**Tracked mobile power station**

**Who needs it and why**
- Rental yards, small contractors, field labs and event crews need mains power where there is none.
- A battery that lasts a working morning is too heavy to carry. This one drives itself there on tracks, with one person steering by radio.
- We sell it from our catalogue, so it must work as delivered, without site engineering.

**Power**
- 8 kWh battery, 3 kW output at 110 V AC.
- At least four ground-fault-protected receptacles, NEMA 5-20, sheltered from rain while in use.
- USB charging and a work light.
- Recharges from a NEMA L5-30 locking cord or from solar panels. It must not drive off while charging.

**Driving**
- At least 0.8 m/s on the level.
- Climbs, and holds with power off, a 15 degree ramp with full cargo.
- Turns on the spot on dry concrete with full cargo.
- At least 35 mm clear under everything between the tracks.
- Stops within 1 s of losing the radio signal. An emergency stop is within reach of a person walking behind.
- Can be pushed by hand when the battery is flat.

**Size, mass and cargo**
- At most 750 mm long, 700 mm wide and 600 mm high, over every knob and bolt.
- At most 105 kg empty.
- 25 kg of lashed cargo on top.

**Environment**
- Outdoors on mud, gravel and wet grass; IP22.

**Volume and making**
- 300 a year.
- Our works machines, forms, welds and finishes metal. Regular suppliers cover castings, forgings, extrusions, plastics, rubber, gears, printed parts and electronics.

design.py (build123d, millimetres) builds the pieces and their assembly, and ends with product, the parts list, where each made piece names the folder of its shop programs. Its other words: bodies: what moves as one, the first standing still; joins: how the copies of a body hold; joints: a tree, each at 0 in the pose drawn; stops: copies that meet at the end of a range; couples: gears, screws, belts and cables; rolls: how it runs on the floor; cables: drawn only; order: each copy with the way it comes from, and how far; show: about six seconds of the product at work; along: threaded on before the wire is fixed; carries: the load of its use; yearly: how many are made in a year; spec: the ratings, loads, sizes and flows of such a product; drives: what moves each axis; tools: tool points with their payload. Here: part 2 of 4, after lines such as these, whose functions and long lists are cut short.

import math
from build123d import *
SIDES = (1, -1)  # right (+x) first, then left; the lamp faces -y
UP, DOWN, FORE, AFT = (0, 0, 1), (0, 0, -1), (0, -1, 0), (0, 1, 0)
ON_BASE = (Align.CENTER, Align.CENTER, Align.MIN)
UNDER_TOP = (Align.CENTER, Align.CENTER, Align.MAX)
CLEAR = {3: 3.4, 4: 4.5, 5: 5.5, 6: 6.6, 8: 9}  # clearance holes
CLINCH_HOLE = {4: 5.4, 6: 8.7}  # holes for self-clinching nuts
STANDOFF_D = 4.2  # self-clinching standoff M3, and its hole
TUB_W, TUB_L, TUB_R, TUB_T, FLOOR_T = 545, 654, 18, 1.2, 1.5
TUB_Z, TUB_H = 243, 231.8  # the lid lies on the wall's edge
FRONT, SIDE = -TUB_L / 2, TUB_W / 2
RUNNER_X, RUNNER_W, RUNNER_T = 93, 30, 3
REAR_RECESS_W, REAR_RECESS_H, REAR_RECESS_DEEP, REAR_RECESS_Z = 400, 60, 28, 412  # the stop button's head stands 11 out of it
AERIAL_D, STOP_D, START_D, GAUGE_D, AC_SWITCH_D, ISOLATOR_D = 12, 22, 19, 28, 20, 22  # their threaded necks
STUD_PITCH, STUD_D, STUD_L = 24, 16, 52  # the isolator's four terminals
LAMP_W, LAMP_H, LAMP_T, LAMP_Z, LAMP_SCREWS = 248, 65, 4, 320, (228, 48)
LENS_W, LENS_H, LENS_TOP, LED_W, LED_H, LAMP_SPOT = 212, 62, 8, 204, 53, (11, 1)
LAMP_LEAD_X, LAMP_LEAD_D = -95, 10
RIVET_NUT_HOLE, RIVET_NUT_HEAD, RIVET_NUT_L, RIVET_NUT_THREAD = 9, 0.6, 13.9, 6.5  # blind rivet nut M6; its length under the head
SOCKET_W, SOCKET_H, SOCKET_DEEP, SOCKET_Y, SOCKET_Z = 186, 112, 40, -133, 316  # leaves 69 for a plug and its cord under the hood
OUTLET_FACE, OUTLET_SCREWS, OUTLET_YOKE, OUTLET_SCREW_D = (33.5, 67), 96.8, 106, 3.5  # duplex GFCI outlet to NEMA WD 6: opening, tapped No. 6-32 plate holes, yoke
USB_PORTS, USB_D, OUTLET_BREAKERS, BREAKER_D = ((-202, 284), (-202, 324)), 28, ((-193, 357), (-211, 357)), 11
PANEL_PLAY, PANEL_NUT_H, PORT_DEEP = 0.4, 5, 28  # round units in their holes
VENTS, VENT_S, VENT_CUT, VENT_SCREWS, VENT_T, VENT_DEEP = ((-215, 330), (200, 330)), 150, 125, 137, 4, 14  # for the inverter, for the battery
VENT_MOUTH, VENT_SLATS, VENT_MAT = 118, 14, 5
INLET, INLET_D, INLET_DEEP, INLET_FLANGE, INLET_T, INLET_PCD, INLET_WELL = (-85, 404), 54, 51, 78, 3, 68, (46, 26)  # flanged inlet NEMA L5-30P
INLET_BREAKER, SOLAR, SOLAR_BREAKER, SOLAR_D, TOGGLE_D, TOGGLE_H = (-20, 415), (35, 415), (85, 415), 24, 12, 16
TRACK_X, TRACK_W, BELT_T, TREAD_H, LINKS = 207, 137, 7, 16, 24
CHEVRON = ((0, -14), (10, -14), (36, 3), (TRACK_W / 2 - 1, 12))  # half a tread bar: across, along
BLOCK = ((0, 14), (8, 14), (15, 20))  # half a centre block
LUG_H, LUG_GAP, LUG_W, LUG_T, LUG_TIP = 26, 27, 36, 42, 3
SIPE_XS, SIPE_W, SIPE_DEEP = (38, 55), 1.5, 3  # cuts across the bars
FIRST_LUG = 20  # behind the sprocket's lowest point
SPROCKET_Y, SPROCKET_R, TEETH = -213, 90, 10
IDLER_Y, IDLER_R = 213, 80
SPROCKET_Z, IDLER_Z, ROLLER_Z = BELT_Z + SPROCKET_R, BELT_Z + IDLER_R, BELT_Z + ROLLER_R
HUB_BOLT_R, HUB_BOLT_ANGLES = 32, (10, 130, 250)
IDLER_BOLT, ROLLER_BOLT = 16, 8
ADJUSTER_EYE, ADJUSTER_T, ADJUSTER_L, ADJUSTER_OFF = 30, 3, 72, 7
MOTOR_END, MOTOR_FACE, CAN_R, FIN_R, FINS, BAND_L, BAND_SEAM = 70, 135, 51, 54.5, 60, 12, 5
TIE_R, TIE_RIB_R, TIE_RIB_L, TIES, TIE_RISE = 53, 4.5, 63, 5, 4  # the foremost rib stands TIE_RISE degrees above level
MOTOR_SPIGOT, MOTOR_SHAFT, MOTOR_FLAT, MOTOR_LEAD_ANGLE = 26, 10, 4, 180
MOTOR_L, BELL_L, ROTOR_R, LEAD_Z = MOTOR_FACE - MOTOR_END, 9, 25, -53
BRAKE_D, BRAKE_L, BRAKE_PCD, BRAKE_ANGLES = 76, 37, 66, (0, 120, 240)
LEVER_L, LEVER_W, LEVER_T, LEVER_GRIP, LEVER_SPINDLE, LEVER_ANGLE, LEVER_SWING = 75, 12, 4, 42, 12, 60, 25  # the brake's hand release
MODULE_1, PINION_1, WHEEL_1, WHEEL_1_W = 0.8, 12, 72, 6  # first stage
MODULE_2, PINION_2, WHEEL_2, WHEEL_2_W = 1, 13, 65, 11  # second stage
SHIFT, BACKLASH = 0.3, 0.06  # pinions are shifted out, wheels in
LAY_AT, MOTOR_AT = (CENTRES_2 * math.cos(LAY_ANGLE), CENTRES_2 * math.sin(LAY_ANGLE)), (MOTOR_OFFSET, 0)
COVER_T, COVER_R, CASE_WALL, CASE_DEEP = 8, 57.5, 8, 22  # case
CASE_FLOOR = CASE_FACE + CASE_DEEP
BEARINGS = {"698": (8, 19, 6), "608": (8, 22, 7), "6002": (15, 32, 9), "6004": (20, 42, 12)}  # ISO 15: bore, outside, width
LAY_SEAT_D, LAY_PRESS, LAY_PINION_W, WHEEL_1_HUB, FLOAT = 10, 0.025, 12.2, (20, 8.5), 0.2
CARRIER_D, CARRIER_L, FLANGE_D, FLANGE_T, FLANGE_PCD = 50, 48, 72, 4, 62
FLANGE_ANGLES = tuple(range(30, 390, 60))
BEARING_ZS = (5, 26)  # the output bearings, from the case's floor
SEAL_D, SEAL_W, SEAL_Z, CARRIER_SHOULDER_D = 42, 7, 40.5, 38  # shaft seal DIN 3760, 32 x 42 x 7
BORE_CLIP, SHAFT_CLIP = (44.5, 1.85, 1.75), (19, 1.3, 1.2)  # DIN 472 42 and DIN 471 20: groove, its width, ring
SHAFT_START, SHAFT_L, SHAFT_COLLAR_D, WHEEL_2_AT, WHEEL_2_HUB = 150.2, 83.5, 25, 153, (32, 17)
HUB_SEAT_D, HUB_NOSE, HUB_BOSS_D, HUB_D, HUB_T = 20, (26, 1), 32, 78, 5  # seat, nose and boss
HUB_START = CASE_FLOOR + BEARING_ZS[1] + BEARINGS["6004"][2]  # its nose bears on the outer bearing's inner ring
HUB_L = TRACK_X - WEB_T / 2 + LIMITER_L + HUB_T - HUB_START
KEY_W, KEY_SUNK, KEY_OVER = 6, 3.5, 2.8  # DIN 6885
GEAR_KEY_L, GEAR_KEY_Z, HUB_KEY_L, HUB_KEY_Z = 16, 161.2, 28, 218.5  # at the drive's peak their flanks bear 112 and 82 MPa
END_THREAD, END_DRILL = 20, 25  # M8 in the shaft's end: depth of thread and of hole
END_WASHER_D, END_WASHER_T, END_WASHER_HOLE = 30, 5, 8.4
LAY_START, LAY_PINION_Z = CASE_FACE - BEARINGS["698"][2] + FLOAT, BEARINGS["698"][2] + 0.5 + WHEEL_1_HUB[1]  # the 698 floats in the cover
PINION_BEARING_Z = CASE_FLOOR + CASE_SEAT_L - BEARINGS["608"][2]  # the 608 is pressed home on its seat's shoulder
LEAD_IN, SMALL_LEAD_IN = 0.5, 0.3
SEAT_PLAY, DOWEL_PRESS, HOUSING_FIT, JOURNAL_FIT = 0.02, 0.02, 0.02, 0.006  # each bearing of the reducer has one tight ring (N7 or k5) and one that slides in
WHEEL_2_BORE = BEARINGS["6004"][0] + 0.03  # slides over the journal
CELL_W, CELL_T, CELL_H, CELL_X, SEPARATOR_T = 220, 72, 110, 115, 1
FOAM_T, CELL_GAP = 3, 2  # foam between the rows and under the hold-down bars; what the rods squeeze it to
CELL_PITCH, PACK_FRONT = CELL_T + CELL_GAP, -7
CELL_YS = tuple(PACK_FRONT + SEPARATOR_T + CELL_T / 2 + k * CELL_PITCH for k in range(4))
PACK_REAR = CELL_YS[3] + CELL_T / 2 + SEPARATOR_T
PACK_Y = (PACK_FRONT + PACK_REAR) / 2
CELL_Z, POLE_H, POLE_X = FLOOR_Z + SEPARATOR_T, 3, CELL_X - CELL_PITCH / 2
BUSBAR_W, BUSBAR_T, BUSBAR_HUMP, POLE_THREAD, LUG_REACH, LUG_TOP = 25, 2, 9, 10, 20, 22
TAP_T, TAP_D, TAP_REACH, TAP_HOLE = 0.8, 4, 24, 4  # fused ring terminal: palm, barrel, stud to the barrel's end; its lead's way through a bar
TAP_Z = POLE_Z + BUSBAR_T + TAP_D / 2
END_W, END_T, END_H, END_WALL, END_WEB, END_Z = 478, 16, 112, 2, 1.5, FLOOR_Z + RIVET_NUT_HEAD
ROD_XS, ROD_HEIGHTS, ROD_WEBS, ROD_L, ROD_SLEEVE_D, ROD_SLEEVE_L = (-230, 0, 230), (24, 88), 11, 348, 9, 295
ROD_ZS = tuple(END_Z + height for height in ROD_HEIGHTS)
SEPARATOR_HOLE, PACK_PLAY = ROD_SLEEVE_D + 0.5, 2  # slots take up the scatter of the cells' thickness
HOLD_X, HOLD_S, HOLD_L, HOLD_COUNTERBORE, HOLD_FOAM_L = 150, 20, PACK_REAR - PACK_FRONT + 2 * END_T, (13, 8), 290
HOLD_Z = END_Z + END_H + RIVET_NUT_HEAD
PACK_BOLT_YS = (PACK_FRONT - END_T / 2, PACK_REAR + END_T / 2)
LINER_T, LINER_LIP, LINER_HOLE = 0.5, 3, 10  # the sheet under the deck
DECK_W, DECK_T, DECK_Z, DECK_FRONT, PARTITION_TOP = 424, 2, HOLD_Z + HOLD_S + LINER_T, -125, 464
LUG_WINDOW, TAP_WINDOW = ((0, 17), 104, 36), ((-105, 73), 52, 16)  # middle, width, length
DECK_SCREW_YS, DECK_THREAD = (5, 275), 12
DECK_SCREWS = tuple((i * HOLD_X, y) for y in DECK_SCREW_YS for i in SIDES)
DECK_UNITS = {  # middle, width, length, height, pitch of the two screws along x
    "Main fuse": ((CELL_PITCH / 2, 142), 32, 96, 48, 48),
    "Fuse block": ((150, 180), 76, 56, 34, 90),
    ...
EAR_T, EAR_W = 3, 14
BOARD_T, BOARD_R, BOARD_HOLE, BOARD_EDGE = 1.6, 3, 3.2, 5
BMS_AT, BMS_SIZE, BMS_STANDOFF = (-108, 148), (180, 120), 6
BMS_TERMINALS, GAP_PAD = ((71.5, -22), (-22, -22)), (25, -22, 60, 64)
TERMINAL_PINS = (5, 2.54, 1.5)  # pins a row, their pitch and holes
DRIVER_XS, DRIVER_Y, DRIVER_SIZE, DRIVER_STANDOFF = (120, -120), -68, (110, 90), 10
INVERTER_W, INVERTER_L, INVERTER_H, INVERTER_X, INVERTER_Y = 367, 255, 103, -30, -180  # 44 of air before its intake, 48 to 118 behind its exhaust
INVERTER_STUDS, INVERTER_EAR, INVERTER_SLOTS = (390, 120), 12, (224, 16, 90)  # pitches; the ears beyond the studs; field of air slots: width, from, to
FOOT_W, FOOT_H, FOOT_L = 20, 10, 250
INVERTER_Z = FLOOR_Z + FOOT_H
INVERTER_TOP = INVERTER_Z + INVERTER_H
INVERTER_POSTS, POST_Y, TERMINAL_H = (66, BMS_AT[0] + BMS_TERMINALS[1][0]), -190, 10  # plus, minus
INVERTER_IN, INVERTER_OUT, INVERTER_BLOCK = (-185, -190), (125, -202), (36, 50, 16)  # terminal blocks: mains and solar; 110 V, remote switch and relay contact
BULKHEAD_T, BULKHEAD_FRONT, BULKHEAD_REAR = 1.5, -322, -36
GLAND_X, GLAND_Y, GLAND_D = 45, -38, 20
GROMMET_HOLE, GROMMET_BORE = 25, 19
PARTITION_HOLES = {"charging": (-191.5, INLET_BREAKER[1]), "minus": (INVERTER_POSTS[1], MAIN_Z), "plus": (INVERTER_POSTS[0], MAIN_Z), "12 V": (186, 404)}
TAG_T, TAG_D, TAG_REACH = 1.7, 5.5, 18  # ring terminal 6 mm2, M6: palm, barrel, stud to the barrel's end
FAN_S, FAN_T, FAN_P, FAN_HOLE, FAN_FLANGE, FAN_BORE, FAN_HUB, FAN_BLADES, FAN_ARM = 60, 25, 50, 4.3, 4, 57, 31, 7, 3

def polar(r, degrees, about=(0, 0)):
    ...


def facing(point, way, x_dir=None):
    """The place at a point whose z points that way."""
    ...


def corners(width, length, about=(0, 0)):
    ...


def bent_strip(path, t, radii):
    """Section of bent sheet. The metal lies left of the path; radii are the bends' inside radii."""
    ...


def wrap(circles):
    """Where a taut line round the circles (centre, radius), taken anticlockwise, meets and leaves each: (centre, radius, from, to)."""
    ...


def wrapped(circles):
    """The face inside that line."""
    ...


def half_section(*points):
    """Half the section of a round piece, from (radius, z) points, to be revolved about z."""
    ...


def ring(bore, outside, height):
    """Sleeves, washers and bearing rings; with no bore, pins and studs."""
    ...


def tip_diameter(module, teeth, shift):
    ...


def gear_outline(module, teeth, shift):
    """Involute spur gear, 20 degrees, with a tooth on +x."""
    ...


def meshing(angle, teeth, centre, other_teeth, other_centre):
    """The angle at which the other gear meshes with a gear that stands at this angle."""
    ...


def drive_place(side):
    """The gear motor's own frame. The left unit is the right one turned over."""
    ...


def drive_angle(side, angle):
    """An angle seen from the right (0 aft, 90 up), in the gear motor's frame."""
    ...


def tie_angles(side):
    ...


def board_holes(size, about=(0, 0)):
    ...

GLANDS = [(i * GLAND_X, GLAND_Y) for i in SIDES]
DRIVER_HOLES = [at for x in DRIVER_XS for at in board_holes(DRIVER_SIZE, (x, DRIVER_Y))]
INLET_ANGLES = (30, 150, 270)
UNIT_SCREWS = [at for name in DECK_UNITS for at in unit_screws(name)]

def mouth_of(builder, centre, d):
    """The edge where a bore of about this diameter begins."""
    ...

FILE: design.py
def carrier_profile():
    """Outside and inside of the bearing carrier, as (radius, z), without the circlip's groove."""
    r, seat, c = (CARRIER_D - SEAT_PLAY) / 2, (BEARINGS["6004"][1] + SEAT_PLAY) / 2, LEAD_IN
    shoulder = BEARING_ZS[1] + BEARINGS["6004"][2] + FLOAT
    outside = [(r - c, 0), (r, c), (r, CASE_WALL), (FLANGE_D / 2, CASE_WALL), (FLANGE_D / 2, CASE_WALL + FLANGE_T), (r, CASE_WALL + FLANGE_T), (r, CARRIER_L - c), (r - c, CARRIER_L)]
    inside = [(seat + c, 0), (seat, c), (seat, shoulder), (CARRIER_SHOULDER_D / 2, shoulder), (CARRIER_SHOULDER_D / 2, SEAL_Z), (SEAL_D / 2, SEAL_Z), (SEAL_D / 2, CARRIER_L - c), (SEAL_D / 2 + c, CARRIER_L)]
    return outside, inside


def make_bearing_carrier():
    """Reaches into the sprocket, so that the track's load stands only 10 beyond the outer bearing."""
    outside, inside = carrier_profile()
    with BuildPart() as carrier:
        revolve(half_section(*outside, *inside[::-1]), Axis.Z)
        with Locations((0, 0, BEARING_ZS[0])):
            Cylinder(BORE_CLIP[0] / 2, BORE_CLIP[1], align=UNDER_TOP, mode=Mode.SUBTRACT)
        with Locations(*[polar(FLANGE_PCD / 2, a) for a in FLANGE_ANGLES]):
            Hole(CLEAR[4] / 2)
    return carrier.part


def output_shaft_profile():
    """The output shaft's outside, as (radius, z), without the circlip's groove."""
    r, seat, collar, c = (BEARINGS["6004"][0] + JOURNAL_FIT) / 2, (HUB_SEAT_D - SEAT_PLAY) / 2, SHAFT_COLLAR_D / 2, LEAD_IN
    start, end = CASE_FLOOR + BEARING_ZS[0] + BEARINGS["6004"][2] - SHAFT_START, CASE_FLOOR + BEARING_ZS[1] - SHAFT_START
    step = HUB_START - SHAFT_START - c  # inside the bearing
    return [(r - c, 0), (r, c), (r, start), (collar, start), (collar, end), (r, end), (r, step), (seat, step), (seat, SHAFT_L - c), (seat - c, SHAFT_L)]


def shaft_keyways():
    """Middle and length of each keyway. The gear's runs out at the shaft's end, and the circlip shuts its square-ended key in."""
    gear_end = GEAR_KEY_Z + GEAR_KEY_L / 2 - SHAFT_START
    return [(gear_end / 2, gear_end + KEY_W), (HUB_KEY_Z - SHAFT_START, HUB_KEY_L)]


def make_output_shaft():
    with BuildPart() as shaft:
        revolve(half_section((0, 0), *output_shaft_profile(), (0, SHAFT_L)), Axis.Z)
        groove = WHEEL_2_AT - SHAFT_START
        revolve(half_section((SHAFT_CLIP[0] / 2, groove - SHAFT_CLIP[1]), (SHAFT_COLLAR_D, groove - SHAFT_CLIP[1]), (SHAFT_COLLAR_D, groove), (SHAFT_CLIP[0] / 2, groove)), Axis.Z, mode=Mode.SUBTRACT)
        for z, length in shaft_keyways():
            with BuildSketch(Plane.YZ.offset(HUB_SEAT_D / 2 - KEY_SUNK)), Locations((0, z)):
                SlotOverall(length, KEY_W, rotation=90)
            extrude(amount=KEY_W, mode=Mode.SUBTRACT)
        with Locations((0, 0, SHAFT_L)):
            Hole(8 / 2, END_THREAD)
            Hole(6.8 / 2, END_DRILL)
    return shaft.part


def layshaft_profile():
    """The layshaft's blank, as (radius, z); z = 0 is the end in the cover. The other end slides into its bearing, with retaining compound."""
    (bore, _, width), (pinion_bore, _, pinion_width) = BEARINGS["698"], BEARINGS["608"]
    r, seat, tip, c = (bore + JOURNAL_FIT) / 2, (LAY_SEAT_D + LAY_PRESS) / 2, tip_diameter(MODULE_2, PINION_2, SHIFT) / 2, SMALL_LEAD_IN
    shoulder = PINION_BEARING_Z - LAY_START
    end, slide = shoulder + pinion_width, (pinion_bore - SEAT_PLAY) / 2
    return [(r - c, 0), (r, c), (r, width), (seat - c, width), (seat, width + c), (seat, LAY_PINION_Z), (tip, LAY_PINION_Z), (tip, LAY_PINION_Z + LAY_PINION_W),
            (seat, LAY_PINION_Z + LAY_PINION_W), (seat, shoulder), (slide, shoulder), (slide, end - c), (slide - c, end)]


def make_layshaft():
    profile = layshaft_profile()
    with BuildPart() as shaft:
        revolve(half_section((0, 0), *profile[:6], *profile[8:], (0, profile[-1][1])), Axis.Z)
        with BuildSketch(Plane.XY.offset(LAY_PINION_Z)):
            add(gear_outline(MODULE_2, PINION_2, SHIFT))
        extrude(amount=LAY_PINION_W)
    return shaft.part


def gear_boss(d, top, face):
    """A gear's boss as (radius, z), from its top down to the wheel's face; its foot is eased for the quench."""
    return [(d / 2, top), (d / 2, face + 1), (d / 2 + 1, face)]


def make_first_gear():
    """Pressed on the layshaft, up to its pinion. The fit holds 35 N m; the drive's peak asks 9.3."""
    with BuildPart() as gear:
        extrude(gear_outline(MODULE_1, WHEEL_1, -SHIFT), WHEEL_1_W, dir=UP)
        revolve(half_section((0, WHEEL_1_W), *gear_boss(*WHEEL_1_HUB, WHEEL_1_W)[::-1], (0, WHEEL_1_HUB[1])), Axis.Z)
        Hole(LAY_SEAT_D / 2)
        chamfer(mouth_of(gear, (0, 0, WHEEL_1_HUB[1]), LAY_SEAT_D), SMALL_LEAD_IN)
    return gear.part


def keyway(d):
    """Keyway to DIN 6885 on +x of a bore."""
    with BuildSketch(mode=Mode.PRIVATE) as way:
        Rectangle(d / 2 + KEY_OVER, KEY_W + SEAT_PLAY, align=(Align.MIN, Align.CENTER))
    return way.sketch


def make_output_gear():
    with BuildPart() as gear:
        extrude(gear_outline(MODULE_2, WHEEL_2, -SHIFT), WHEEL_2_W, dir=UP)
        revolve(half_section((0, WHEEL_2_W), *gear_boss(WHEEL_2_HUB[0], WHEEL_2_HUB[1] - 1, WHEEL_2_W)[::-1], (0, WHEEL_2_HUB[1] - 1)), Axis.Z)
        Cylinder(SHAFT_COLLAR_D / 2, WHEEL_2_HUB[1], align=ON_BASE)  # bears on the inner ring only
        Hole(WHEEL_2_BORE / 2)
        chamfer(mouth_of(gear, (0, 0, WHEEL_2_HUB[1]), WHEEL_2_BORE), LEAD_IN)
        extrude(keyway(WHEEL_2_BORE), WHEEL_2_HUB[1], dir=UP, mode=Mode.SUBTRACT)
    return gear.part


def hub_profile():
    """The hub's outside, as (radius, z). A cone leads the seal's lip on to the boss."""
    boss, disc, c, (nose, proud) = HUB_BOSS_D / 2, HUB_D / 2, LEAD_IN, HUB_NOSE
    return [(nose / 2, 0), (nose / 2, proud), (boss - 0.7, proud), (boss, proud + 2), (boss, HUB_L - HUB_T), (disc - c, HUB_L - HUB_T), (disc, HUB_L - HUB_T + c), (disc, HUB_L - c), (disc - c, HUB_L)]


def make_hub():
    """The end bolt clamps it on the bearing's inner ring, at 55 MPa. Its boss is the seal's track; liquid gasket under the end washer closes the keyway."""
    with BuildPart() as hub:
        revolve(half_section((0, 0), *hub_profile(), (0, HUB_L)), Axis.Z)
        Hole(HUB_SEAT_D / 2)
        chamfer(mouth_of(hub, (0, 0, 0), HUB_SEAT_D), LEAD_IN)
        extrude(keyway(HUB_SEAT_D), HUB_L, dir=UP, mode=Mode.SUBTRACT)
        with Locations(*[polar(HUB_BOLT_R, a) for a in HUB_BOLT_ANGLES]):
            Hole(CLEAR[5] / 2)
    return hub.part


def make_end_washer():
    """Bridges the hub's bore under the end bolt, and covers its keyway."""
    with BuildPart() as washer:
        with BuildSketch():
            Circle(END_WASHER_D / 2)
            Circle(END_WASHER_HOLE / 2, mode=Mode.SUBTRACT)
        extrude(amount=END_WASHER_T)
    return washer.part


# ================================================================ Battery hardware, deck and boards
def end_plate_section():
    """Outline and chambers of the extrusion, as (y, z) corners. A web stands on each side of a tie rod, and one in the middle."""
    webs = sorted([END_H / 2, *(height + i * ROD_WEBS / 2 for height in ROD_HEIGHTS for i in SIDES)])
    lows, highs = [END_WALL, *(z + END_WEB / 2 for z in webs)], [*(z - END_WEB / 2 for z in webs), END_H - END_WALL]
    return [[(y0, z0), (y1, z0), (y1, z1), (y0, z1)] for y0, y1, z0, z1 in [(-END_T, 0, 0, END_H), *((END_WALL - END_T, -END_WALL, *zs) for zs in zip(lows, highs))]]


def make_end_plate():
    """Clamps the cells. y = 0 is the face toward the cells, which lie at +y."""
    outline, *chambers = end_plate_section()
    with BuildPart() as plate:
        with BuildSketch(Plane.YZ):
            Polygon(*outline, align=None)
            for chamber in chambers:
                Polygon(*chamber, align=None, mode=Mode.SUBTRACT)
        extrude(amount=END_W / 2, both=True)
        with Locations(*[facing((x, 0, z), AFT) for x in ROD_XS for z in ROD_HEIGHTS]):
            Hole(CLEAR[6] / 2)
        with Locations(*[facing((i * x, -END_T / 2, z), way) for x, z, way in ((RUNNER_X, 0, DOWN), (HOLD_X, END_H, UP)) for i in SIDES]):
            Hole(RIVET_NUT_HOLE / 2, 2 * END_WALL)
    return plate.part


def pack_leaf(thick):
    """A sheet across the pack, threaded on the tie rods' sleeves."""
    with BuildPart() as leaf:
        with BuildSketch():
            RectangleRounded(END_W, CELL_H, 3, align=(Align.CENTER, Align.MIN))
            with Locations(*[(x, z - CELL_Z) for x in ROD_XS for z in ROD_ZS]):
                Circle(SEPARATOR_HOLE / 2, mode=Mode.SUBTRACT)
        extrude(amount=thick)
    return leaf.part


def make_separator():
    """Insulates an end plate."""
    return pack_leaf(SEPARATOR_T)


def make_cell_pad():
    """Lets the cells swell. It is drawn free, so it presses on both rows."""
    return pack_leaf(FOAM_T)


def make_hold_down_bar():
    """Presses a row of cells on the floor through a foam strip, and carries the deck. A hoist takes the pack by the two bars."""
    with BuildPart() as bar:
        Box(HOLD_S, HOLD_L, HOLD_S, align=ON_BASE)
        with Locations(*[(0, y - PACK_Y, HOLD_S) for y in PACK_BOLT_YS]):
            CounterBoreHole(CLEAR[6] / 2, HOLD_COUNTERBORE[0] / 2, HOLD_COUNTERBORE[1])
        with Locations(*[(0, y - PACK_Y, HOLD_S) for y in DECK_SCREW_YS]):
            Hole(4 / 2, DECK_THREAD)
            Hole(3.3 / 2)
        with Locations(*[facing((0, y - PACK_Y, TAP_Z - HOLD_Z), (1, 0, 0)) for y in CELL_YS[::2]]):
            Hole(TAP_HOLE / 2)
    return bar.part


def make_pack_liner():
    with BuildPart() as liner:
        with BuildSketch():
            RectangleRounded(2 * CELL_X + CELL_W, PACK_REAR - PACK_FRONT - 2, 3)
        extrude(amount=SEPARATOR_T)
    return liner.part


def make_busbar():
    """Its hump gives as the cells swell, so that the poles aren't pulled."""
    half = (CELL_PITCH + BUSBAR_W) / 2
    with BuildPart() as bar:
        with BuildSketch(Plane.XZ):
            add(bent_strip([(-half, 0), (-BUSBAR_HUMP, 0), (0, BUSBAR_HUMP), (BUSBAR_HUMP, 0), (half, 0)], BUSBAR_T, [BUSBAR_T] * 3))
        extrude(amount=BUSBAR_W / 2, both=True)
        ends = bar.edges().filter_by(Axis.Z).group_by(Axis.X)
        fillet(ends[0] + ends[-1], 6)
        with BuildSketch(), GridLocations(CELL_PITCH, 0, 2, 1):
            SlotCenterToCenter(PACK_PLAY, CLEAR[6])
        extrude(amount=BUSBAR_T, mode=Mode.SUBTRACT)
    return bar.part


def make_deck():
    """Covers the cells' poles, carries the controls and spreads the BMS's heat. Its front is turned up, and parts their air from the inverter's."""
    with BuildPart() as deck:
        with BuildSketch(Plane.YZ):
            add(bent_strip([(DECK_FRONT, PARTITION_TOP - DECK_Z), (DECK_FRONT, 0), (PACK_REAR, 0)], DECK_T, [DECK_T]))
        extrude(amount=DECK_W / 2, both=True)
        fillet(deck.edges().filter_by(Axis.Z).group_by(Axis.Y)[-1] + deck.edges().filter_by(Axis.Y).group_by(Axis.Z)[-1], 5)
        with BuildSketch():
            for middle, width, length in (LUG_WINDOW, TAP_WINDOW):
                with Locations(middle):
                    RectangleRounded(width, length, 6)
            with Locations(*DECK_SCREWS):
                SlotCenterToCenter(PACK_PLAY, CLEAR[4])
            for places, d in ((UNIT_SCREWS, CLINCH_HOLE[4]), (board_holes(BMS_SIZE, BMS_AT) + DRIVER_HOLES, STANDOFF_D), (GLANDS, GROMMET_HOLE)):
                with Locations(*places):
                    Circle(d / 2)
        extrude(amount=DECK_T, mode=Mode.SUBTRACT)
        with Locations(*[facing((x, DECK_FRONT, z - DECK_Z), FORE) for x, z in PARTITION_HOLES.values()]):
            Hole(GROMMET_HOLE / 2, DECK_T)
    return deck.part


def make_deck_liner():
    """Insulates the deck from the poles; its lips keep the cables off the windows' edges."""
    with BuildPart() as liner:
        with BuildSketch():
            with Locations((0, PACK_Y)):
                RectangleRounded(DECK_W, PACK_REAR - PACK_FRONT, 5)
            for middle, width, length in (LUG_WINDOW, TAP_WINDOW):
                with Locations(middle):
                    RectangleRounded(width - 2 * LINER_LIP, length - 2 * LINER_LIP, 3, mode=Mode.SUBTRACT)
            for places, d in ((UNIT_SCREWS, LINER_HOLE), (DECK_SCREWS, CLEAR[5])):
                with Locations(*places):
                    Circle(d / 2, mode=Mode.SUBTRACT)
        extrude(amount=LINER_T)
    return liner.part


def make_inverter_foot():
    """Lifts the inverter off the floor, and closes the gap under it."""
    with BuildPart() as foot:
        Box(FOOT_W, FOOT_L, FOOT_H, align=ON_BASE)
        with GridLocations(0, INVERTER_STUDS[1], 1, 2):
            Hole(CLEAR[6] / 2)
    return foot.part


def make_bulkhead():
    """Stands round the inverter's intake, so that it draws only outside air. x = 0 lies on the inverter's end, z = 0 on its ear."""
    base, (width, low, high) = INVERTER_Z + EAR_T, INVERTER_SLOTS
    stud = (INVERTER_W - INVERTER_STUDS[0]) / 2
    with BuildPart() as bulkhead:
        with BuildSketch(Plane.XZ.offset(-BULKHEAD_FRONT)):
            add(bent_strip([(stud - INVERTER_EAR, 0), (0, 0), (0, PARTITION_TOP - base)], BULKHEAD_T, [BULKHEAD_T]))
        extrude(amount=BULKHEAD_FRONT - BULKHEAD_REAR)
        with BuildSketch(Plane.YZ):
            with Locations((DECK_FRONT, INVERTER_TOP - base)):  # the mains inlet and its leads stand over it
                Rectangle(INVERTER_L, TUB_H, align=Align.MIN)
            with Locations((INVERTER_Y, (low + high) / 2 - EAR_T)):
                RectangleRounded(width, high - low, 5)
        extrude(amount=-BULKHEAD_T, mode=Mode.SUBTRACT)
        with Locations((stud, INVERTER_Y)), GridLocations(0, INVERTER_STUDS[1], 1, 2):
            Cylinder(CLEAR[6] / 2, 2 * BULKHEAD_T, mode=Mode.SUBTRACT)
    return bulkhead.part


def bare_board(size):
    with BuildPart() as board:
        with BuildSketch():
            RectangleRounded(*size, BOARD_R)
            with Locations(*board_holes(size)):
                Circle(BOARD_HOLE / 2, mode=Mode.SUBTRACT)
        extrude(amount=BOARD_T)
    return board.part


def make_bms_board():
    count, pitch, hole = TERMINAL_PINS
    with BuildPart() as board:
        add(bare_board(BMS_SIZE))
        with Locations(*BMS_TERMINALS), GridLocations(pitch, pitch, count, count):
            Hole(hole / 2)
    return board.part


def make_drive_board():
    return bare_board(DRIVER_SIZE)


# ================================================================ Bought: tracks, motors, brakes
def track_line(off):
    """The two wheels as circles (y, z), grown by off."""
    return [((SPROCKET_Y, SPROCKET_Z), SPROCKET_R + off), ((IDLER_Y, IDLER_Z), IDLER_R + off)]


def track_links():
    """The place of each link on the cords' line: z points out of the loop, y along it."""
    (front, big, front_from, front_to), (rear, small, rear_from, rear_to) = wrap(track_line(BELT_T / 2))
    run = math.dist(polar(big, front_to, front), polar(small, rear_from, rear))
    stretches = [(front, big, front_to, run, 0), (rear, small, rear_from, small * math.radians(rear_to - rear_from), 1),
                 (rear, small, rear_to, run, 0), (front, big, front_from, big * math.radians(front_to - front_from), 1)]
    pitch = sum(stretch[3] for stretch in stretches) / LINKS
    for k in range(LINKS):
        s = FIRST_LUG + k * pitch
        for centre, r, angle, length, curved in stretches:
            if s <= length:
                break
            s -= length
        angle += curved * math.degrees(s / r)
        point = polar(0 if curved else s, angle + 90, polar(r, angle, centre))
        yield facing((0, *point), (0, *polar(1, angle)), (-1, 0, 0))


def tread_bar(half, thick, height):
    """A bar that follows its line across the track and thins toward its tip."""
    tip = thick * 0.4
    with BuildPart(mode=Mode.PRIVATE) as bar:
        for (x, y), (next_x, next_y) in zip(half, half[1:]):
            with BuildSketch(Plane.YZ.offset(x)), Locations((y, 0)):
                Polygon((-thick / 2, 1), (thick / 2, 1), (tip / 2, BELT_T / 2 + height), (-tip / 2, BELT_T / 2 + height), align=None)
            extrude(amount=math.hypot(next_x - x, next_y - y), dir=(next_x - x, next_y - y, 0))
        mirror(about=Plane.YZ)
    return bar.part

def make_track():
    """Corded rubber track with chevron bars, centre blocks and two rows of drive lugs, as it lies on its wheels."""
    root, tip = -BELT_T / 4, -BELT_T / 2 - LUG_H
    with BuildPart() as link:
        with BuildSketch(Plane.XZ):
            Polygon((LUG_GAP / 2, root), (LUG_GAP / 2, tip), (LUG_GAP / 2 + 3, tip), (LUG_GAP / 2 + LUG_W, root), align=None)
            mirror(about=Plane.YZ)
        extrude(amount=LUG_T, both=True)
        with BuildSketch(Plane.YZ):
            Polygon((-LUG_T / 2, root), (-LUG_TIP / 2, tip), (LUG_TIP / 2, tip), (LUG_T / 2, root), align=None)
        extrude(amount=TRACK_W, both=True, mode=Mode.INTERSECT)
        add(tread_bar(CHEVRON, 15, TREAD_H))
        add(tread_bar(BLOCK, 11, TREAD_H - 5))
        with Locations(*[(i * x, 0, BELT_T / 2 + TREAD_H) for x in SIPE_XS for i in SIDES]):
            Box(SIPE_W, LUG_T, 2 * SIPE_DEEP, mode=Mode.SUBTRACT)
    with BuildPart() as track:
        with BuildSketch(Plane.YZ):
            add(wrapped(track_line(BELT_T)))
            add(wrapped(track_line(0)), mode=Mode.SUBTRACT)
        extrude(amount=TRACK_W / 2, both=True)
        add([place * link.part for place in track_links()])
        split(bisect_by=Plane.XY)  # the floor flattens the bars that come round
    return track.part


def make_motor_case():
    """Finned can with its stator and end bells. z = 0 is the mounting face; five tie screws pass through its ribs."""
    pitch = 360 / FINS
    with BuildPart() as case:
        revolve(half_section((0, 0), (FIN_R, 0), (FIN_R, -3), (CAN_R, -3), (CAN_R, BAND_L - MOTOR_L), (FIN_R - 1, BAND_L - MOTOR_L), (FIN_R - 1, 3 - MOTOR_L), (FIN_R - 4, -MOTOR_L), (0, -MOTOR_L)), Axis.Z)
        with Locations((0, 0, BAND_SEAM - MOTOR_L)):  # seam of the end bell
            add(ring(2 * FIN_R - 3.2, 2 * FIN_R, 0.6), mode=Mode.SUBTRACT)
        with BuildSketch(), Locations(*[Location(polar(CAN_R - 1, k * pitch), k * pitch) for k in range(FINS) if k % (FINS // TIES)]):
            Rectangle(FIN_R - CAN_R + 0.8, 2.2, align=(Align.MIN, Align.CENTER))
        extrude(amount=BAND_L - MOTOR_L)
        with PolarLocations(TIE_R, TIES):
            Cylinder(TIE_RIB_R, TIE_RIB_L, align=UNDER_TOP)
            Cylinder(CLEAR[4] / 2, MOTOR_L, align=UNDER_TOP, mode=Mode.SUBTRACT)
        with Locations((0, 0, -TIE_RIB_L)), PolarLocations(TIE_R, TIES):
            Cylinder(TIE_RIB_R, BELL_L, align=UNDER_TOP, mode=Mode.SUBTRACT)
        with Locations(facing((*polar(CAN_R - 3, MOTOR_LEAD_ANGLE), LEAD_Z), (*polar(1, MOTOR_LEAD_ANGLE), 0))):  # gland of the lead
            Cylinder(8, 11, align=ON_BASE)
        Cylinder((MOTOR_SPIGOT - SEAT_PLAY) / 2, 4, align=ON_BASE)
        revolve(half_section((0, 4), (6.05, 4), (6.05, -BELL_L), (ROTOR_R + 0.5, -BELL_L), (ROTOR_R + 0.5, BELL_L - MOTOR_L), (MOTOR_SHAFT / 2 + 0.05, BELL_L - MOTOR_L),
                             (MOTOR_SHAFT / 2 + 0.05, -MOTOR_L), (0, -MOTOR_L)), Axis.Z, mode=Mode.SUBTRACT)
        with Locations(*[(*polar(BRAKE_PCD / 2, a), -MOTOR_L) for a in BRAKE_ANGLES]):
            Cylinder(4 / 2, 12, align=ON_BASE, mode=Mode.SUBTRACT)
    return case.part


def make_motor_rotor():
    """Magnets and shaft, with the pinion cut on its front end and a flat for the brake on its rear end."""
    r, end, teeth = MOTOR_SHAFT / 2, -MOTOR_L - 20, COVER_T - 2
    with BuildPart() as rotor:
        revolve(half_section((0, teeth), (6, teeth), (6, -BELL_L - 0.1), (ROTOR_R, -BELL_L - 0.1), (ROTOR_R, BELL_L - MOTOR_L + 0.1), (r, BELL_L - MOTOR_L + 0.1), (r, end), (0, end)), Axis.Z)
        with BuildSketch(Plane.XY.offset(teeth)):
            add(gear_outline(MODULE_1, PINION_1, SHIFT))
        extrude(amount=WHEEL_1_W + 3)
        with Locations((MOTOR_FLAT, 0, -MOTOR_L - 2)):
            Box(r, MOTOR_SHAFT, 20, align=(Align.MIN, Align.CENTER, Align.MAX), mode=Mode.SUBTRACT)
    return rotor.part


def make_brake_body():
    """Flange, armature, springs and coil under a dust cover. z = 0 lies on the motor."""
    with BuildPart() as body:
        revolve(half_section((9.5, 0), (BRAKE_D / 2, 0), (BRAKE_D / 2, BRAKE_L - 1), (BRAKE_D / 2 - 1, BRAKE_L), (0, BRAKE_L), (0, 24), (9.5, 24), (9.5, 10.5), (29, 10.5), (29, 5), (9.5, 5)), Axis.Z)
        with Locations(*[polar(BRAKE_PCD / 2, a) for a in BRAKE_ANGLES]):
            Hole(4.3 / 2)
        Hole((LEVER_SPINDLE + 0.1) / 2)
        pin_r, pin_d = 24, 5
        beside = LEVER_SWING + math.degrees(math.asin((LEVER_W + pin_d) / 2 / pin_r))
        with Locations(*[(*polar(pin_r, LEVER_ANGLE + i * beside), BRAKE_L) for i in SIDES]):  # the lever's stops
            Cylinder(pin_d / 2, LEVER_T, align=ON_BASE)
    return body.part


def make_brake_lever():
    """Turned either way to its stop, its cam lifts the armature and stays there, and the robot can be pushed. Its grip reaches out beside the guard"""
    face = BRAKE_L + 0.05
    with BuildPart() as lever:
        revolve(half_section((0, 22), (8, 22), (8, 23.95), (LEVER_SPINDLE / 2, 23.95), (LEVER_SPINDLE / 2, face), (10, face), (10, face + LEVER_T), (0, face + LEVER_T)), Axis.Z)
        with BuildSketch(Plane.XY.offset(face)), Locations((LEVER_L / 2, 0)):
            SlotCenterToCenter(LEVER_L, LEVER_W)
        extrude(amount=LEVER_T)
        with Locations((LEVER_L, 0, face)):
            Cylinder(4, LEVER_GRIP, align=UNDER_TOP)
        fillet(lever.edges().sort_by(Axis.Z)[0], 2)
    return lever.part


def make_brake_disc():
    with BuildPart() as disc:
        revolve(half_section((0, 5), (28.5, 5), (28.5, 10.5), (9, 10.5), (9, 19), (0, 19)), Axis.Z)
        with BuildSketch():
            Circle((MOTOR_SHAFT + SEAT_PLAY) / 2)
            with Locations((MOTOR_FLAT + SEAT_PLAY, 0)):
                Rectangle(MOTOR_SHAFT, MOTOR_SHAFT, align=(Align.MIN, Align.CENTER), mode=Mode.SUBTRACT)
        extrude(amount=BRAKE_L, mode=Mode.SUBTRACT)
    return disc.part


def make_adjuster():
    """Chain adjuster: a flat eye on the axle with a cranked M6 stud along +x."""
    crank = ADJUSTER_EYE / 2 + 0.5
    with BuildPart() as adjuster:
        with BuildSketch():
            Circle(ADJUSTER_EYE / 2)
            Rectangle(crank + 6, 8, align=(Align.MIN, Align.CENTER))
            Circle((IDLER_BOLT + 0.3) / 2, mode=Mode.SUBTRACT)
        extrude(amount=ADJUSTER_T)
        with Locations((crank, 0, 0)):
            Box(6, 8, ADJUSTER_OFF + 3.5, align=(Align.MIN, Align.CENTER, Align.MIN))
        with BuildSketch(Plane.YZ.offset(crank)), Locations((0, ADJUSTER_OFF)):
            Circle(6 / 2)
        extrude(amount=ADJUSTER_L - crank)
    return adjuster.part


# ================================================================ Bought: fans, lamp and electrics
def make_fan_frame():
    """The air leaves through the struts at z = 0."""
    with BuildPart() as frame:
        with BuildSketch(Plane.XY, Plane.XY.offset(FAN_T - FAN_FLANGE)):
            RectangleRounded(FAN_S, FAN_S, 4)
        extrude(amount=FAN_FLANGE)
        with Locations(*corners(FAN_P, FAN_P)):  # closed corners bear the screws' pull
            Cylinder(4, FAN_T, align=ON_BASE)
            Hole(FAN_HOLE / 2)
        Cylinder(FAN_S / 2 - 0.2, FAN_T, align=ON_BASE)
        Hole(FAN_BORE / 2)
        with BuildSketch():
            Circle(FAN_HUB / 2)
            with PolarLocations(0, 3, -90):
                Rectangle(FAN_BORE / 2 + 0.5, 3.8, align=(Align.MIN, Align.CENTER))
        extrude(amount=FAN_ARM)
        Cylinder(3 / 2, FAN_T - 4, align=ON_BASE)  # spindle
    return frame.part


def make_fan_rotor():
    low, high, tip = FAN_ARM + 0.2, FAN_T - 0.5, FAN_BORE / 2 - 0.8
    with BuildPart() as blade:
        for r, lean in ((FAN_HUB / 2 - 3, 55), (tip + 2, 40)):
            with BuildSketch(Plane((r, 0, (low + high) / 2), (0, *polar(1, lean)), (1, 0, 0))):
                Rectangle(0.8 * (high - low) / math.sin(math.radians(lean)), 1)
        loft(ruled=True)
        Cylinder(tip, FAN_T, align=ON_BASE, mode=Mode.INTERSECT)
    with BuildPart() as rotor:
        revolve(half_section((1.53, low), (FAN_HUB / 2, low), (FAN_HUB / 2, high - 1), (FAN_HUB / 2 - 1, high), (0, high), (0, FAN_T - 3.9), (1.53, FAN_T - 3.9)), Axis.Z)
        with PolarLocations(0, FAN_BLADES):
            add(blade.part)
    return rotor.part


def make_lamp_housing():
    with BuildPart() as housing:
        with BuildSketch():
            RectangleRounded(LAMP_W, LAMP_H, 4)
            with Locations(*corners(*LAMP_SCREWS)):
                Circle(CLEAR[4] / 2, mode=Mode.SUBTRACT)
        extrude(amount=LAMP_T)
        with BuildSketch(Plane.XY.offset(LAMP_T)):
            RectangleRounded(LENS_W + 4, LENS_H + 2, 3)
        extrude(amount=LENS_TOP - LAMP_T, taper=25)
        with BuildSketch(Plane.XY.offset(LENS_TOP)):
            RectangleRounded(LED_W, LED_H, 6)
        extrude(amount=-3, mode=Mode.SUBTRACT)
        with BuildSketch(Plane.XY.offset(LENS_TOP)):  # the gasket's line round the lens
            RectangleRounded(LED_W + 5, LED_H + 5, 4)
            RectangleRounded(LED_W + 3, LED_H + 3, 3, mode=Mode.SUBTRACT)
        extrude(amount=-0.6, mode=Mode.SUBTRACT)
        with Locations((-LAMP_SCREWS[0] / 2, 0, LAMP_T)):
            Hole(5, 2)
        with Locations(*[(*at, LAMP_T) for at in corners(*LAMP_SCREWS)]):
            Hole(LAMP_SPOT[0] / 2, LAMP_SPOT[1])
    return housing.part


def make_lamp_panel():
    """The LED board under its ribbed lens."""
    with BuildPart() as panel:
        with BuildSketch(Plane.XY.offset(LENS_TOP)):
            RectangleRounded(LED_W, LED_H, 6)
        extrude(amount=-3)
        with Locations((0, 0, LENS_TOP)), GridLocations(0, 3, 1, 15):
            Box(LED_W - 6, 0.8, 0.6, mode=Mode.SUBTRACT)
    return panel.part


def make_lamp_button():
    with BuildPart() as button:
        Cylinder(5, 8, align=ON_BASE)
        fillet(button.edges().sort_by(Axis.Z)[-1], 3)
    return button.part


def make_cell():
    with BuildPart() as cell:
        Box(CELL_W, CELL_T, CELL_H, align=ON_BASE)
        fillet(cell.edges().filter_by(Axis.Z), 3)
        with Locations((0, 0, CELL_H)):
            with GridLocations(2 * POLE_X, 0, 2, 1):
                Cylinder(10, POLE_H, align=ON_BASE)
                with Locations((0, 0, POLE_H)):
                    Cylinder(6 / 2, POLE_THREAD, align=UNDER_TOP, mode=Mode.SUBTRACT)
            with Locations((POLE_X - 22, 0)):  # marks the plus pole
                Box(10, 2, 0.6)
                Box(2, 10, 0.6)
            Cylinder(11, 1, mode=Mode.SUBTRACT)  # burst disc
    return cell.part


def make_pack_lug():
    """Angled lug for 35 mm2, its barrel upright at +y."""
    with BuildPart() as lug:
        with BuildSketch(), Locations((0, LUG_REACH / 2)):
            SlotCenterToCenter(LUG_REACH, 16, rotation=90)
        extrude(amount=BUSBAR_T)
        Hole(CLEAR[6] / 2)
        with Locations((0, LUG_REACH)):
            Cylinder(7, LUG_TOP, align=ON_BASE)
    return lug.part


def make_ring_terminal():
    """The wire leaves along +x."""
    with BuildPart() as terminal:
        with BuildSketch():
            Circle(5)
            Polygon((0, -5), (6, -5), (11, -2), (11, 2), (6, 5), (0, 5), align=None)
            Circle(6.4 / 2, mode=Mode.SUBTRACT)
        extrude(amount=TAG_T)
        with BuildSketch(Plane.YZ.offset(TAG_REACH)), Locations((0, TAG_D / 2 + 0.05)):
            Circle(TAG_D / 2)
        extrude(amount=-8)
    return terminal.part


def make_tap_fuse():
    """Ring terminal with a fuse in its barrel. The lead leaves along +x."""
    with BuildPart() as tap:
        with BuildSketch():
            Circle(6)
            Rectangle(14, 3, align=(Align.MIN, Align.CENTER))
            Circle(6.4 / 2, mode=Mode.SUBTRACT)
        extrude(amount=TAP_T)
        with BuildSketch(Plane.YZ.offset(TAP_REACH)), Locations((0, TAP_D / 2 + 0.05)):
            Circle(TAP_D / 2)
        extrude(amount=-14)
    return tap.part


def make_hold_down_foam():
    """It is drawn free, so it presses on the cells."""
    with BuildPart() as foam:
        Box(HOLD_S, HOLD_FOAM_L, FOAM_T, align=UNDER_TOP)
    return foam.part


def make_inverter():
    """Its own fans draw air in at -x and blow it out at +x. Posts and terminal blocks are on top."""
    width, low, high = INVERTER_SLOTS
    with BuildPart() as inverter:
        Box(INVERTER_W, INVERTER_L, INVERTER_H, align=ON_BASE)
        chamfer(inverter.edges().filter_by(Axis.X).group_by(Axis.Z)[-1], 6)
        with Locations((0, 0, INVERTER_H)), GridLocations(0, 150, 1, 2), GridLocations(0, 20, 1, 4):  # ribs of the case
            Box(INVERTER_W, 10, 6, mode=Mode.SUBTRACT)
        with Locations((0, 0, (low + high) / 2)), GridLocations(INVERTER_W, 12, 2, width // 12):
            Box(16, 7, high - low, mode=Mode.SUBTRACT)
        with BuildSketch():
            RectangleRounded(*[pitch + 2 * INVERTER_EAR for pitch in INVERTER_STUDS], 5)
            with Locations(*corners(*INVERTER_STUDS)):
                Circle(CLEAR[6] / 2, mode=Mode.SUBTRACT)
        extrude(amount=EAR_T)
        with Locations((-INVERTER_X, -INVERTER_Y, INVERTER_H)):
            with Locations(*[(x, POST_Y) for x in INVERTER_POSTS]):
                Cylinder(9, TERMINAL_H, align=ON_BASE)
            with Locations(INVERTER_IN, INVERTER_OUT):
                Box(*INVERTER_BLOCK, align=ON_BASE)
    return inverter.part


def deck_unit(name):
    """A potted or cased unit with two ears."""
    _, width, length, height, pitch = DECK_UNITS[name]
    with BuildPart() as unit:
        Box(width, length, height, align=ON_BASE)
        fillet(unit.edges().filter_by(Axis.Z), 3)
        chamfer(unit.edges().group_by(Axis.Z)[-1], 1.5)
        with Locations((0, 0, height)), GridLocations(9, 0, (width - 10) // 9, 1):
            Box(4, length - 14, 4, mode=Mode.SUBTRACT)
        with BuildSketch():
            SlotCenterToCenter(pitch, EAR_W)
            with GridLocations(pitch, 0, 2, 1):
                Circle(CLEAR[4] / 2, mode=Mode.SUBTRACT)
        extrude(amount=EAR_T)
    return unit.part


def make_gap_pad():
    """The board squeezes it by 0.5."""
    with BuildPart() as pad:
        Box(*GAP_PAD[2:], BMS_STANDOFF - DECK_T + 0.5, align=ON_BASE)
    return pad.part


def make_outlet():
    """Duplex GFCI outlet, fitted from inside. z = 0 is the panel's inner face."""
    with BuildPart() as outlet:
        Box(43, 70, 30, align=UNDER_TOP)
        with BuildSketch():
            RectangleRounded(20, OUTLET_YOKE, 3)
            with GridLocations(0, OUTLET_SCREWS, 1, 2):
                Circle(OUTLET_SCREW_D / 2, mode=Mode.SUBTRACT)
        extrude(amount=-4)
        with BuildSketch():
            RectangleRounded(OUTLET_FACE[0] - 0.6, OUTLET_FACE[1] - 0.6, 1)
        extrude(amount=6)
        with BuildSketch(Plane.XY.offset(6)), GridLocations(0, 42, 1, 2):  # blades 12.7 apart and earth pin, NEMA 5-20R
            with Locations((0, 4)), GridLocations(12.7, 0, 2, 1):
                Rectangle(2, 8)
            with Locations((0, -7.9)):
                Circle(2.6)
        extrude(amount=-18, mode=Mode.SUBTRACT)
        with Locations((0, 0, 6)), GridLocations(14, 0, 2, 1):  # test and reset
            Box(11, 7, 3)
    return outlet.part


def panel_unit(neck, deep, head, high):
    """A round unit that goes into its hole from outside. z = 0 is the panel's outer face."""
    with BuildPart(mode=Mode.PRIVATE) as unit:
        revolve(half_section((0, -deep), (neck / 2, -deep), (neck / 2, 0), (head / 2, 0), (head / 2, high - 1), (head / 2 - 1, high), (0, high)), Axis.Z)
    return unit.part


def make_usb_socket():
    with BuildPart() as socket:
        add(panel_unit(USB_D, PORT_DEEP, 36, 4))
        with Locations((0, 0, 4)), GridLocations(0, 9, 1, 2):  # USB-A mouths, 12.5 x 5.1
            Box(12.5, 5.1, 18, mode=Mode.SUBTRACT)
    return socket.part


def make_mains_inlet():
    """Its three screws take the twist that locks the cord's connector. z = 0 is the wall's outer face."""
    well, deep = INLET_WELL
    with BuildPart() as inlet:
        Cylinder(INLET_D / 2, INLET_DEEP, align=UNDER_TOP)
        Cylinder(INLET_FLANGE / 2, INLET_T, align=ON_BASE)
        with Locations(*[polar(INLET_PCD / 2, a) for a in INLET_ANGLES]):
            Hole(CLEAR[4] / 2)
        with Locations((0, 0, INLET_T)):
            Hole(well / 2, deep)
        with Locations((0, 0, INLET_T - deep)), PolarLocations(12, 3, 90):  # locking blades, NEMA L5-30P
            Box(1.8, 10, 19, align=ON_BASE)
    return inlet.part


def make_mains_inlet_cap():
    r = (INLET_WELL[0] + 0.4) / 2  # the well squeezes it
    with BuildPart() as cap:
        revolve(half_section((0, 0), (r - 3, 0), (r - 3, -6), (r, -6), (r, 0), (r + 4, 0), (r + 4, 2), (r + 2, 4), (0, 4)), Axis.Z)
    return cap.part


def make_vent():
    """Filter vent: slats that slope down outward, before a mat. z = 0 is the wall's outer face, y is up."""
    pitch, behind = VENT_MOUTH / VENT_SLATS, VENT_T - 10
    with BuildPart() as slats:
        with BuildSketch(Plane.YZ), GridLocations(pitch, 0, VENT_SLATS + 1, 1):
            Polygon((-5, VENT_T), (-3.4, VENT_T), (6.6, behind), (5, behind), align=None)
        extrude(amount=VENT_MOUTH / 2, both=True)
        Box(VENT_MOUTH, VENT_MOUTH, 4 * VENT_DEEP, mode=Mode.INTERSECT)
    with BuildPart() as vent:
        with BuildSketch():
            RectangleRounded(VENT_S, VENT_S, 6)
            with Locations(*corners(VENT_SCREWS, VENT_SCREWS)):
                Circle(CLEAR[4] / 2, mode=Mode.SUBTRACT)
        extrude(amount=VENT_T)
        Box(VENT_CUT - PANEL_PLAY, VENT_CUT - PANEL_PLAY, VENT_DEEP, align=UNDER_TOP)
        Box(VENT_MOUTH, VENT_MOUTH, 4 * VENT_DEEP, mode=Mode.SUBTRACT)
        add(slats.part)
        with Locations((0, 0, -VENT_DEEP)), GridLocations(VENT_MOUTH / 3, 0, 2, 1):  # bars behind the mat
            Box(3, VENT_MOUTH, VENT_DEEP + behind - VENT_MAT, align=ON_BASE)
    return vent.part


def make_vent_mat():
    with BuildPart() as mat:
        with Locations((0, 0, VENT_T - 10)):
            Box(VENT_MOUTH, VENT_MOUTH, VENT_MAT, align=UNDER_TOP)
    return mat.part


def make_solar_inlet():
    with BuildPart() as inlet:
        add(panel_unit(SOLAR_D, PORT_DEEP, 32, 10))
        with Locations((0, 0, 10)), GridLocations(9, 0, 2, 1):
            Hole(3, 14)
    return inlet.part


def make_breaker():
    with BuildPart() as breaker:
        add(panel_unit(BREAKER_D, PORT_DEEP, 16, 3))
        Cylinder(3.5, 10, align=ON_BASE)
    return breaker.part


def make_solar_breaker():
    """Goes into its hole from behind; the nut and the booted toggle are outside."""
    with BuildPart() as breaker:
        with Locations((0, 0, -TUB_T)):
            Box(38, 50, 45, align=UNDER_TOP)
            Cylinder(TOGGLE_D / 2, 7, align=ON_BASE)
        Cylinder(4, TOGGLE_H, align=ON_BASE)
        fillet(breaker.edges().sort_by(Axis.Z)[-1], 3)
    return breaker.part


def make_aerial():
    """A flat dome on the outside of the rear panel, where the operator walks"""
    return panel_unit(AERIAL_D, 10, 46, 14)


def make_start_button():
    with BuildPart() as button:
        add(panel_unit(START_D, PORT_DEEP, 22, 3))
        Cylinder(7, 5, align=ON_BASE)
    return button.part


def make_charge_gauge():
    with BuildPart() as gauge:
        add(panel_unit(GAUGE_D, PORT_DEEP, 36, 4))
        with Locations((0, 0, 4)):  # display
            Box(24, 14, 1, mode=Mode.SUBTRACT)
    return gauge.part


def make_ac_switch():
    with BuildPart() as switch:
        add(panel_unit(AC_SWITCH_D, PORT_DEEP, 24, 3))
        Box(10, 14, 7, align=ON_BASE)  # rocker
    return switch.part


def make_stop_body():
    with BuildPart() as body:
        add(panel_unit(STOP_D, 13, 29.5, 11))
        with Locations((0, 0, 11)):
            Hole(9.1, 6)
        with Locations((0, 0, -11.4)):  # the contact block's hooks catch here
            add(ring(STOP_D - 1.2, STOP_D + 1, 1.4), mode=Mode.SUBTRACT)
    return body.part


def make_stop_head():
    with BuildPart() as head:
        with Locations((0, 0, 20)):
            Cylinder(20, 19, align=ON_BASE)
        fillet(head.edges().sort_by(Axis.Z)[-1], 9)
        with Locations((0, 0, 10)):
            Cylinder(9, 10, align=ON_BASE)
    return head.part


def make_stop_contacts():
    """Clips on the body's end behind the nut."""
    with BuildPart() as contacts:
        with Locations((0, 0, -9)):
            Box(29.5, 29.5, 10, align=UNDER_TOP)
            Box(20, 38, 38, align=UNDER_TOP)
            Hole(STOP_D / 2, 4)
            with GridLocations(STOP_D + 7.2, 0, 2, 1):  # thins two sides into springy arms
                Box(5, 12, 10, align=UNDER_TOP, mode=Mode.SUBTRACT)
        with Locations((0, 0, -10.1)), GridLocations(STOP_D, 0, 2, 1):
            Box(1, 4, 1.3, align=UNDER_TOP)
    return contacts.part


def make_isolator():
    """Goes into its hole from behind; the nut and the handle are outside."""
    with BuildPart() as isolator:
        with Locations((0, 0, -TUB_T)):
            Cylinder(27, 40, align=UNDER_TOP)
            Cylinder(ISOLATOR_D / 2, 18, align=ON_BASE)
            Cylinder(4, 28, align=ON_BASE)  # knurled spindle
            with GridLocations(STUD_PITCH, STUD_PITCH, 2, 2):
                Cylinder(STUD_D / 2, STUD_L, align=UNDER_TOP)
            with Locations((0, -STUD_PITCH / 2)):  # links the two inputs
                Box(STUD_PITCH, 10, STUD_L, align=UNDER_TOP)
    return isolator.part


def make_isolator_handle():
    with BuildPart() as handle:
        with Locations((0, 0, 18 - TUB_T)):
            Cylinder(10, 6, align=ON_BASE)
            Box(12, 44, 18, align=ON_BASE)
            Cylinder(4 - SEAT_PLAY, 10, align=ON_BASE, mode=Mode.SUBTRACT)
        fillet(handle.edges().filter_by(Axis.X).group_by(Axis.Z)[-1], 5)
    return handle.part


def make_gland():
    """z = 0 is the floor's underside."""
    with BuildPart() as gland:
        with BuildSketch():
            RegularPolygon(25 / 2, 6, major_radius=False)
        extrude(amount=17)
        revolve(half_section((0, -9), (GLAND_D / 2, -9), (GLAND_D / 2, 0), (12, 0), (12, 21), (8, 27), (0, 27)), Axis.Z)
        Hole(10.2 / 2)
    return gland.part


def make_grommet():
    r = (LAMP_LEAD_D + 0.4) / 2  # its hole squeezes it
    with BuildPart() as grommet:
        revolve(half_section((2.2, 0), (r, 0), (r, TUB_T), (r + 2, TUB_T), (r + 2, TUB_T + 2), (2.2, TUB_T + 2)), Axis.Z)
    return grommet.part


def make_deck_grommet():
    bore, r = GROMMET_BORE / 2, (GROMMET_HOLE + 0.4) / 2  # its hole squeezes it
    with BuildPart() as grommet:
        revolve(half_section((bore, -DECK_T - 1), (r, -DECK_T - 1), (r, 0), (r + 2, 0), (r + 2, 2), (bore, 2)), Axis.Z)
    return grommet.part


def make_thumb_screw():
    with BuildPart() as screw:
        revolve(half_section((0, -10), (3, -10), (3, 0), (5, 0), (5, 9), (6, 9), (6, 16.3), (5.3, 17), (0, 17)), Axis.Z)
        with Locations((0, 0, 17)):
            Box(14, 1.6, 4, mode=Mode.SUBTRACT)
    return screw.part


# ================================================================ Standard parts
HEXAGONS = {3: (5.5, 2, 2.4), 5: (8, 3.5, 4.7), 6: (10, 4, 5.2), 8: (13, 5.3, 6.8), 16: (24, 10, 14.8)}  # flats, head, nut
SOCKET_HEADS = {4: (7, 3), 6: (10, 5), 16: (24, 14)}  # head, key
ROUND_HEADS = {("pan", 3): (5.6, 2.4), ("pan", OUTLET_SCREW_D): (6.8, 2.4), ("pan", 4): (8, 3.1), ("button", 4): (7.6, 2.2)}
CLINCH_NUTS = {4: (7.9, 2), 6: (11, 4)}
LOCK_NUTS = {5: 6.2, 6: 7, 8: 9.2, 16: 19.6}  # height over the nylon ring
WASHER_T, TOOTHED_T = 1.6, 0.7  # plain and spring washers M6; DIN 6798 pressed flat


def hexagon(flats, height, bore=0):
    with BuildPart(mode=Mode.PRIVATE) as prism:
        Cylinder(0.578 * flats, height, align=ON_BASE)
        chamfer(prism.edges().sort_by(Axis.Z)[-1], 0.07 * flats)
        with BuildSketch():
            RegularPolygon(flats / 2, 6, major_radius=False)
        extrude(amount=height, mode=Mode.INTERSECT)
        if bore:
            Hole(bore / 2)
    return prism.part


def hexagon_bolt(d, length):
    with BuildPart() as bolt:
        add(hexagon(*HEXAGONS[d][:2]))
        Cylinder(d / 2, length, align=UNDER_TOP)
    return bolt.part


def socket_screw(d, length):
    head, key = SOCKET_HEADS[d]
    with BuildPart() as screw:
        revolve(half_section((0, -length), (d / 2, -length), (d / 2, 0), (head / 2, 0), (head / 2, 0.9 * d), (head / 2 - 0.1 * d, d), (0, d)), Axis.Z)
        with BuildSketch(Plane.XY.offset(d)):
            RegularPolygon(key / 2, 6, major_radius=False)
        extrude(amount=-0.55 * d, mode=Mode.SUBTRACT)
    return screw.part


def round_screw(kind, d, length):
    head, high = ROUND_HEADS[kind, d]
    with BuildPart() as screw:
        Cylinder(head / 2, high, align=ON_BASE)
        fillet(screw.edges().sort_by(Axis.Z)[-1], 0.7 * high)
        Cylinder(d / 2, length, align=UNDER_TOP)
        with BuildSketch(Plane.XY.offset(high)):
            if kind == "pan":
                Rectangle(d, d / 5)
                Rectangle(d / 5, d)
            else:
                RegularPolygon(2.5 / 2, 6, major_radius=False)
        extrude(amount=-0.6 * high, mode=Mode.SUBTRACT)
    return screw.part


def nut(d):
    return hexagon(HEXAGONS[d][0], HEXAGONS[d][2], d)


def lock_nut(d):
    flats, _, high = HEXAGONS[d]
    with BuildPart() as part:
        add(hexagon(flats, high))
        with Locations((0, 0, high)):
            Cone(0.47 * flats, 0.4 * flats, LOCK_NUTS[d] - high, align=ON_BASE)
        Hole(d / 2)
    return part.part


def clinch_nut(d):
    body, high = CLINCH_NUTS[d]
    with BuildPart() as part:
        revolve(half_section((d / 2, -0.9), (CLINCH_HOLE[d] / 2, -0.9), (CLINCH_HOLE[d] / 2, 0), (body / 2, 0), (body / 2, high), (d / 2, high)), Axis.Z)
    return part.part


def make_rivet_nut():
    """It is drawn before its neck is folded behind the sheet"""
    body, neck = (RIVET_NUT_HOLE - 0.1) / 2, RIVET_NUT_THREAD - RIVET_NUT_L
    with BuildPart() as part:
        revolve(half_section((3, -RIVET_NUT_L), (body, -RIVET_NUT_L), (body, 0), (4.95, 0), (4.95, RIVET_NUT_HEAD), (3.6, RIVET_NUT_HEAD), (3.6, neck), (3, neck)), Axis.Z)
    return part.part


def threaded_rod(d, length):
    with BuildPart() as rod:
        Cylinder(d / 2, length, align=UNDER_TOP)
    return rod.part


def bearing_rings(name):
    """Inner ring, and outer ring with balls and seals."""
    bore, outside, width = BEARINGS[name]
    race = bore + 0.32 * (outside - bore)
    return ring(bore, race, width), ring(race + 0.6, outside, width)


def split_ring(bore, outside, thick, gap):
    """Circlips, and spring washers pressed flat."""
    with BuildPart() as clip:
        add(ring(bore, outside, thick))
        Box(outside, gap, 4 * thick, align=(Align.MAX, Align.CENTER, Align.CENTER), mode=Mode.SUBTRACT)
    return clip.part


def make_key():
    with BuildPart() as key:
        Box(KEY_W, KEY_W, GEAR_KEY_L, align=(Align.MIN, Align.CENTER, Align.CENTER))
    return key.part


def make_hub_key():
    with BuildPart() as key:
        with BuildSketch(Plane.YZ):
            SlotOverall(HUB_KEY_L, KEY_W, rotation=90)
        extrude(amount=KEY_W)
    return key.part


def make_shaft_seal():
    """The lip and its spring face the gears, at z = 0. Lip and jacket are drawn free, so both press."""
    r, out = HUB_BOSS_D / 2 - 0.3, SEAL_D / 2 + 0.1
    with BuildPart() as seal:
        revolve(half_section((out, 0), (out, SEAL_W), (r + 1.5, SEAL_W), (r + 1.4, 5), (r, 2), (r + 1.6, 0.4), (r + 2.5, 0.8), (r + 2.1, 5), (out - 1.5, 5), (out - 1.5, 0)), Axis.Z)
    return seal.part


# ================================================================ Places
def across(x, y, z, way):
    """On an axis across the robot, its z toward +x or -x, its x forward."""
    return facing((x, y, z), (way, 0, 0), FORE)


def on_front(x, z, out=0):
    return facing((x, FRONT - out, z), FORE, (1, 0, 0))


def on_side(y, z, out=0):
    return facing((SIDE + out, y, z), (1, 0, 0), AFT)


def on_sockets(y, z, out=0):
    return on_side(y, z, out - SOCKET_DEEP)


def on_left(y, z, out=0):
    return facing((-SIDE - out, y, z), (-1, 0, 0), FORE)


def on_rear_panel(x, out=0):
    return facing((x, -FRONT - REAR_RECESS_DEEP + out, REAR_RECESS_Z), AFT, (-1, 0, 0))


def at(z, angle=0):
    return Pos(0, 0, z) * Rot(Z=angle)


FLIP = Rot(X=180)
DRIVES = [drive_place(i) for i in SIDES]
TOOTH_ANGLE = -90 + math.degrees(FIRST_LUG / (SPROCKET_R + BELT_T / 2)) - 180 / TEETH
OUTPUT_ANGLES = [drive_angle(i, TOOTH_ANGLE) for i in SIDES]
LAY_ANGLES = [meshing(a, WHEEL_2, (0, 0), PINION_2, LAY_AT) for a in OUTPUT_ANGLES]
ROTOR_ANGLES = [meshing(a, WHEEL_1, LAY_AT, PINION_1, MOTOR_AT) for a in LAY_ANGLES]
OUTPUTS = [d * Rot(Z=a) for d, a in zip(DRIVES, OUTPUT_ANGLES)]
LAYSHAFTS = [d * Pos(LAY_AT) * Rot(Z=a) for d, a in zip(DRIVES, LAY_ANGLES)]
ROTORS = [d * Pos(MOTOR_AT) * Rot(Z=a) for d, a in zip(DRIVES, ROTOR_ANGLES)]
MOTORS = [d * Pos(MOTOR_AT) * Rot(Z=tie_angles(i)[0]) for d, i in zip(DRIVES, SIDES)]
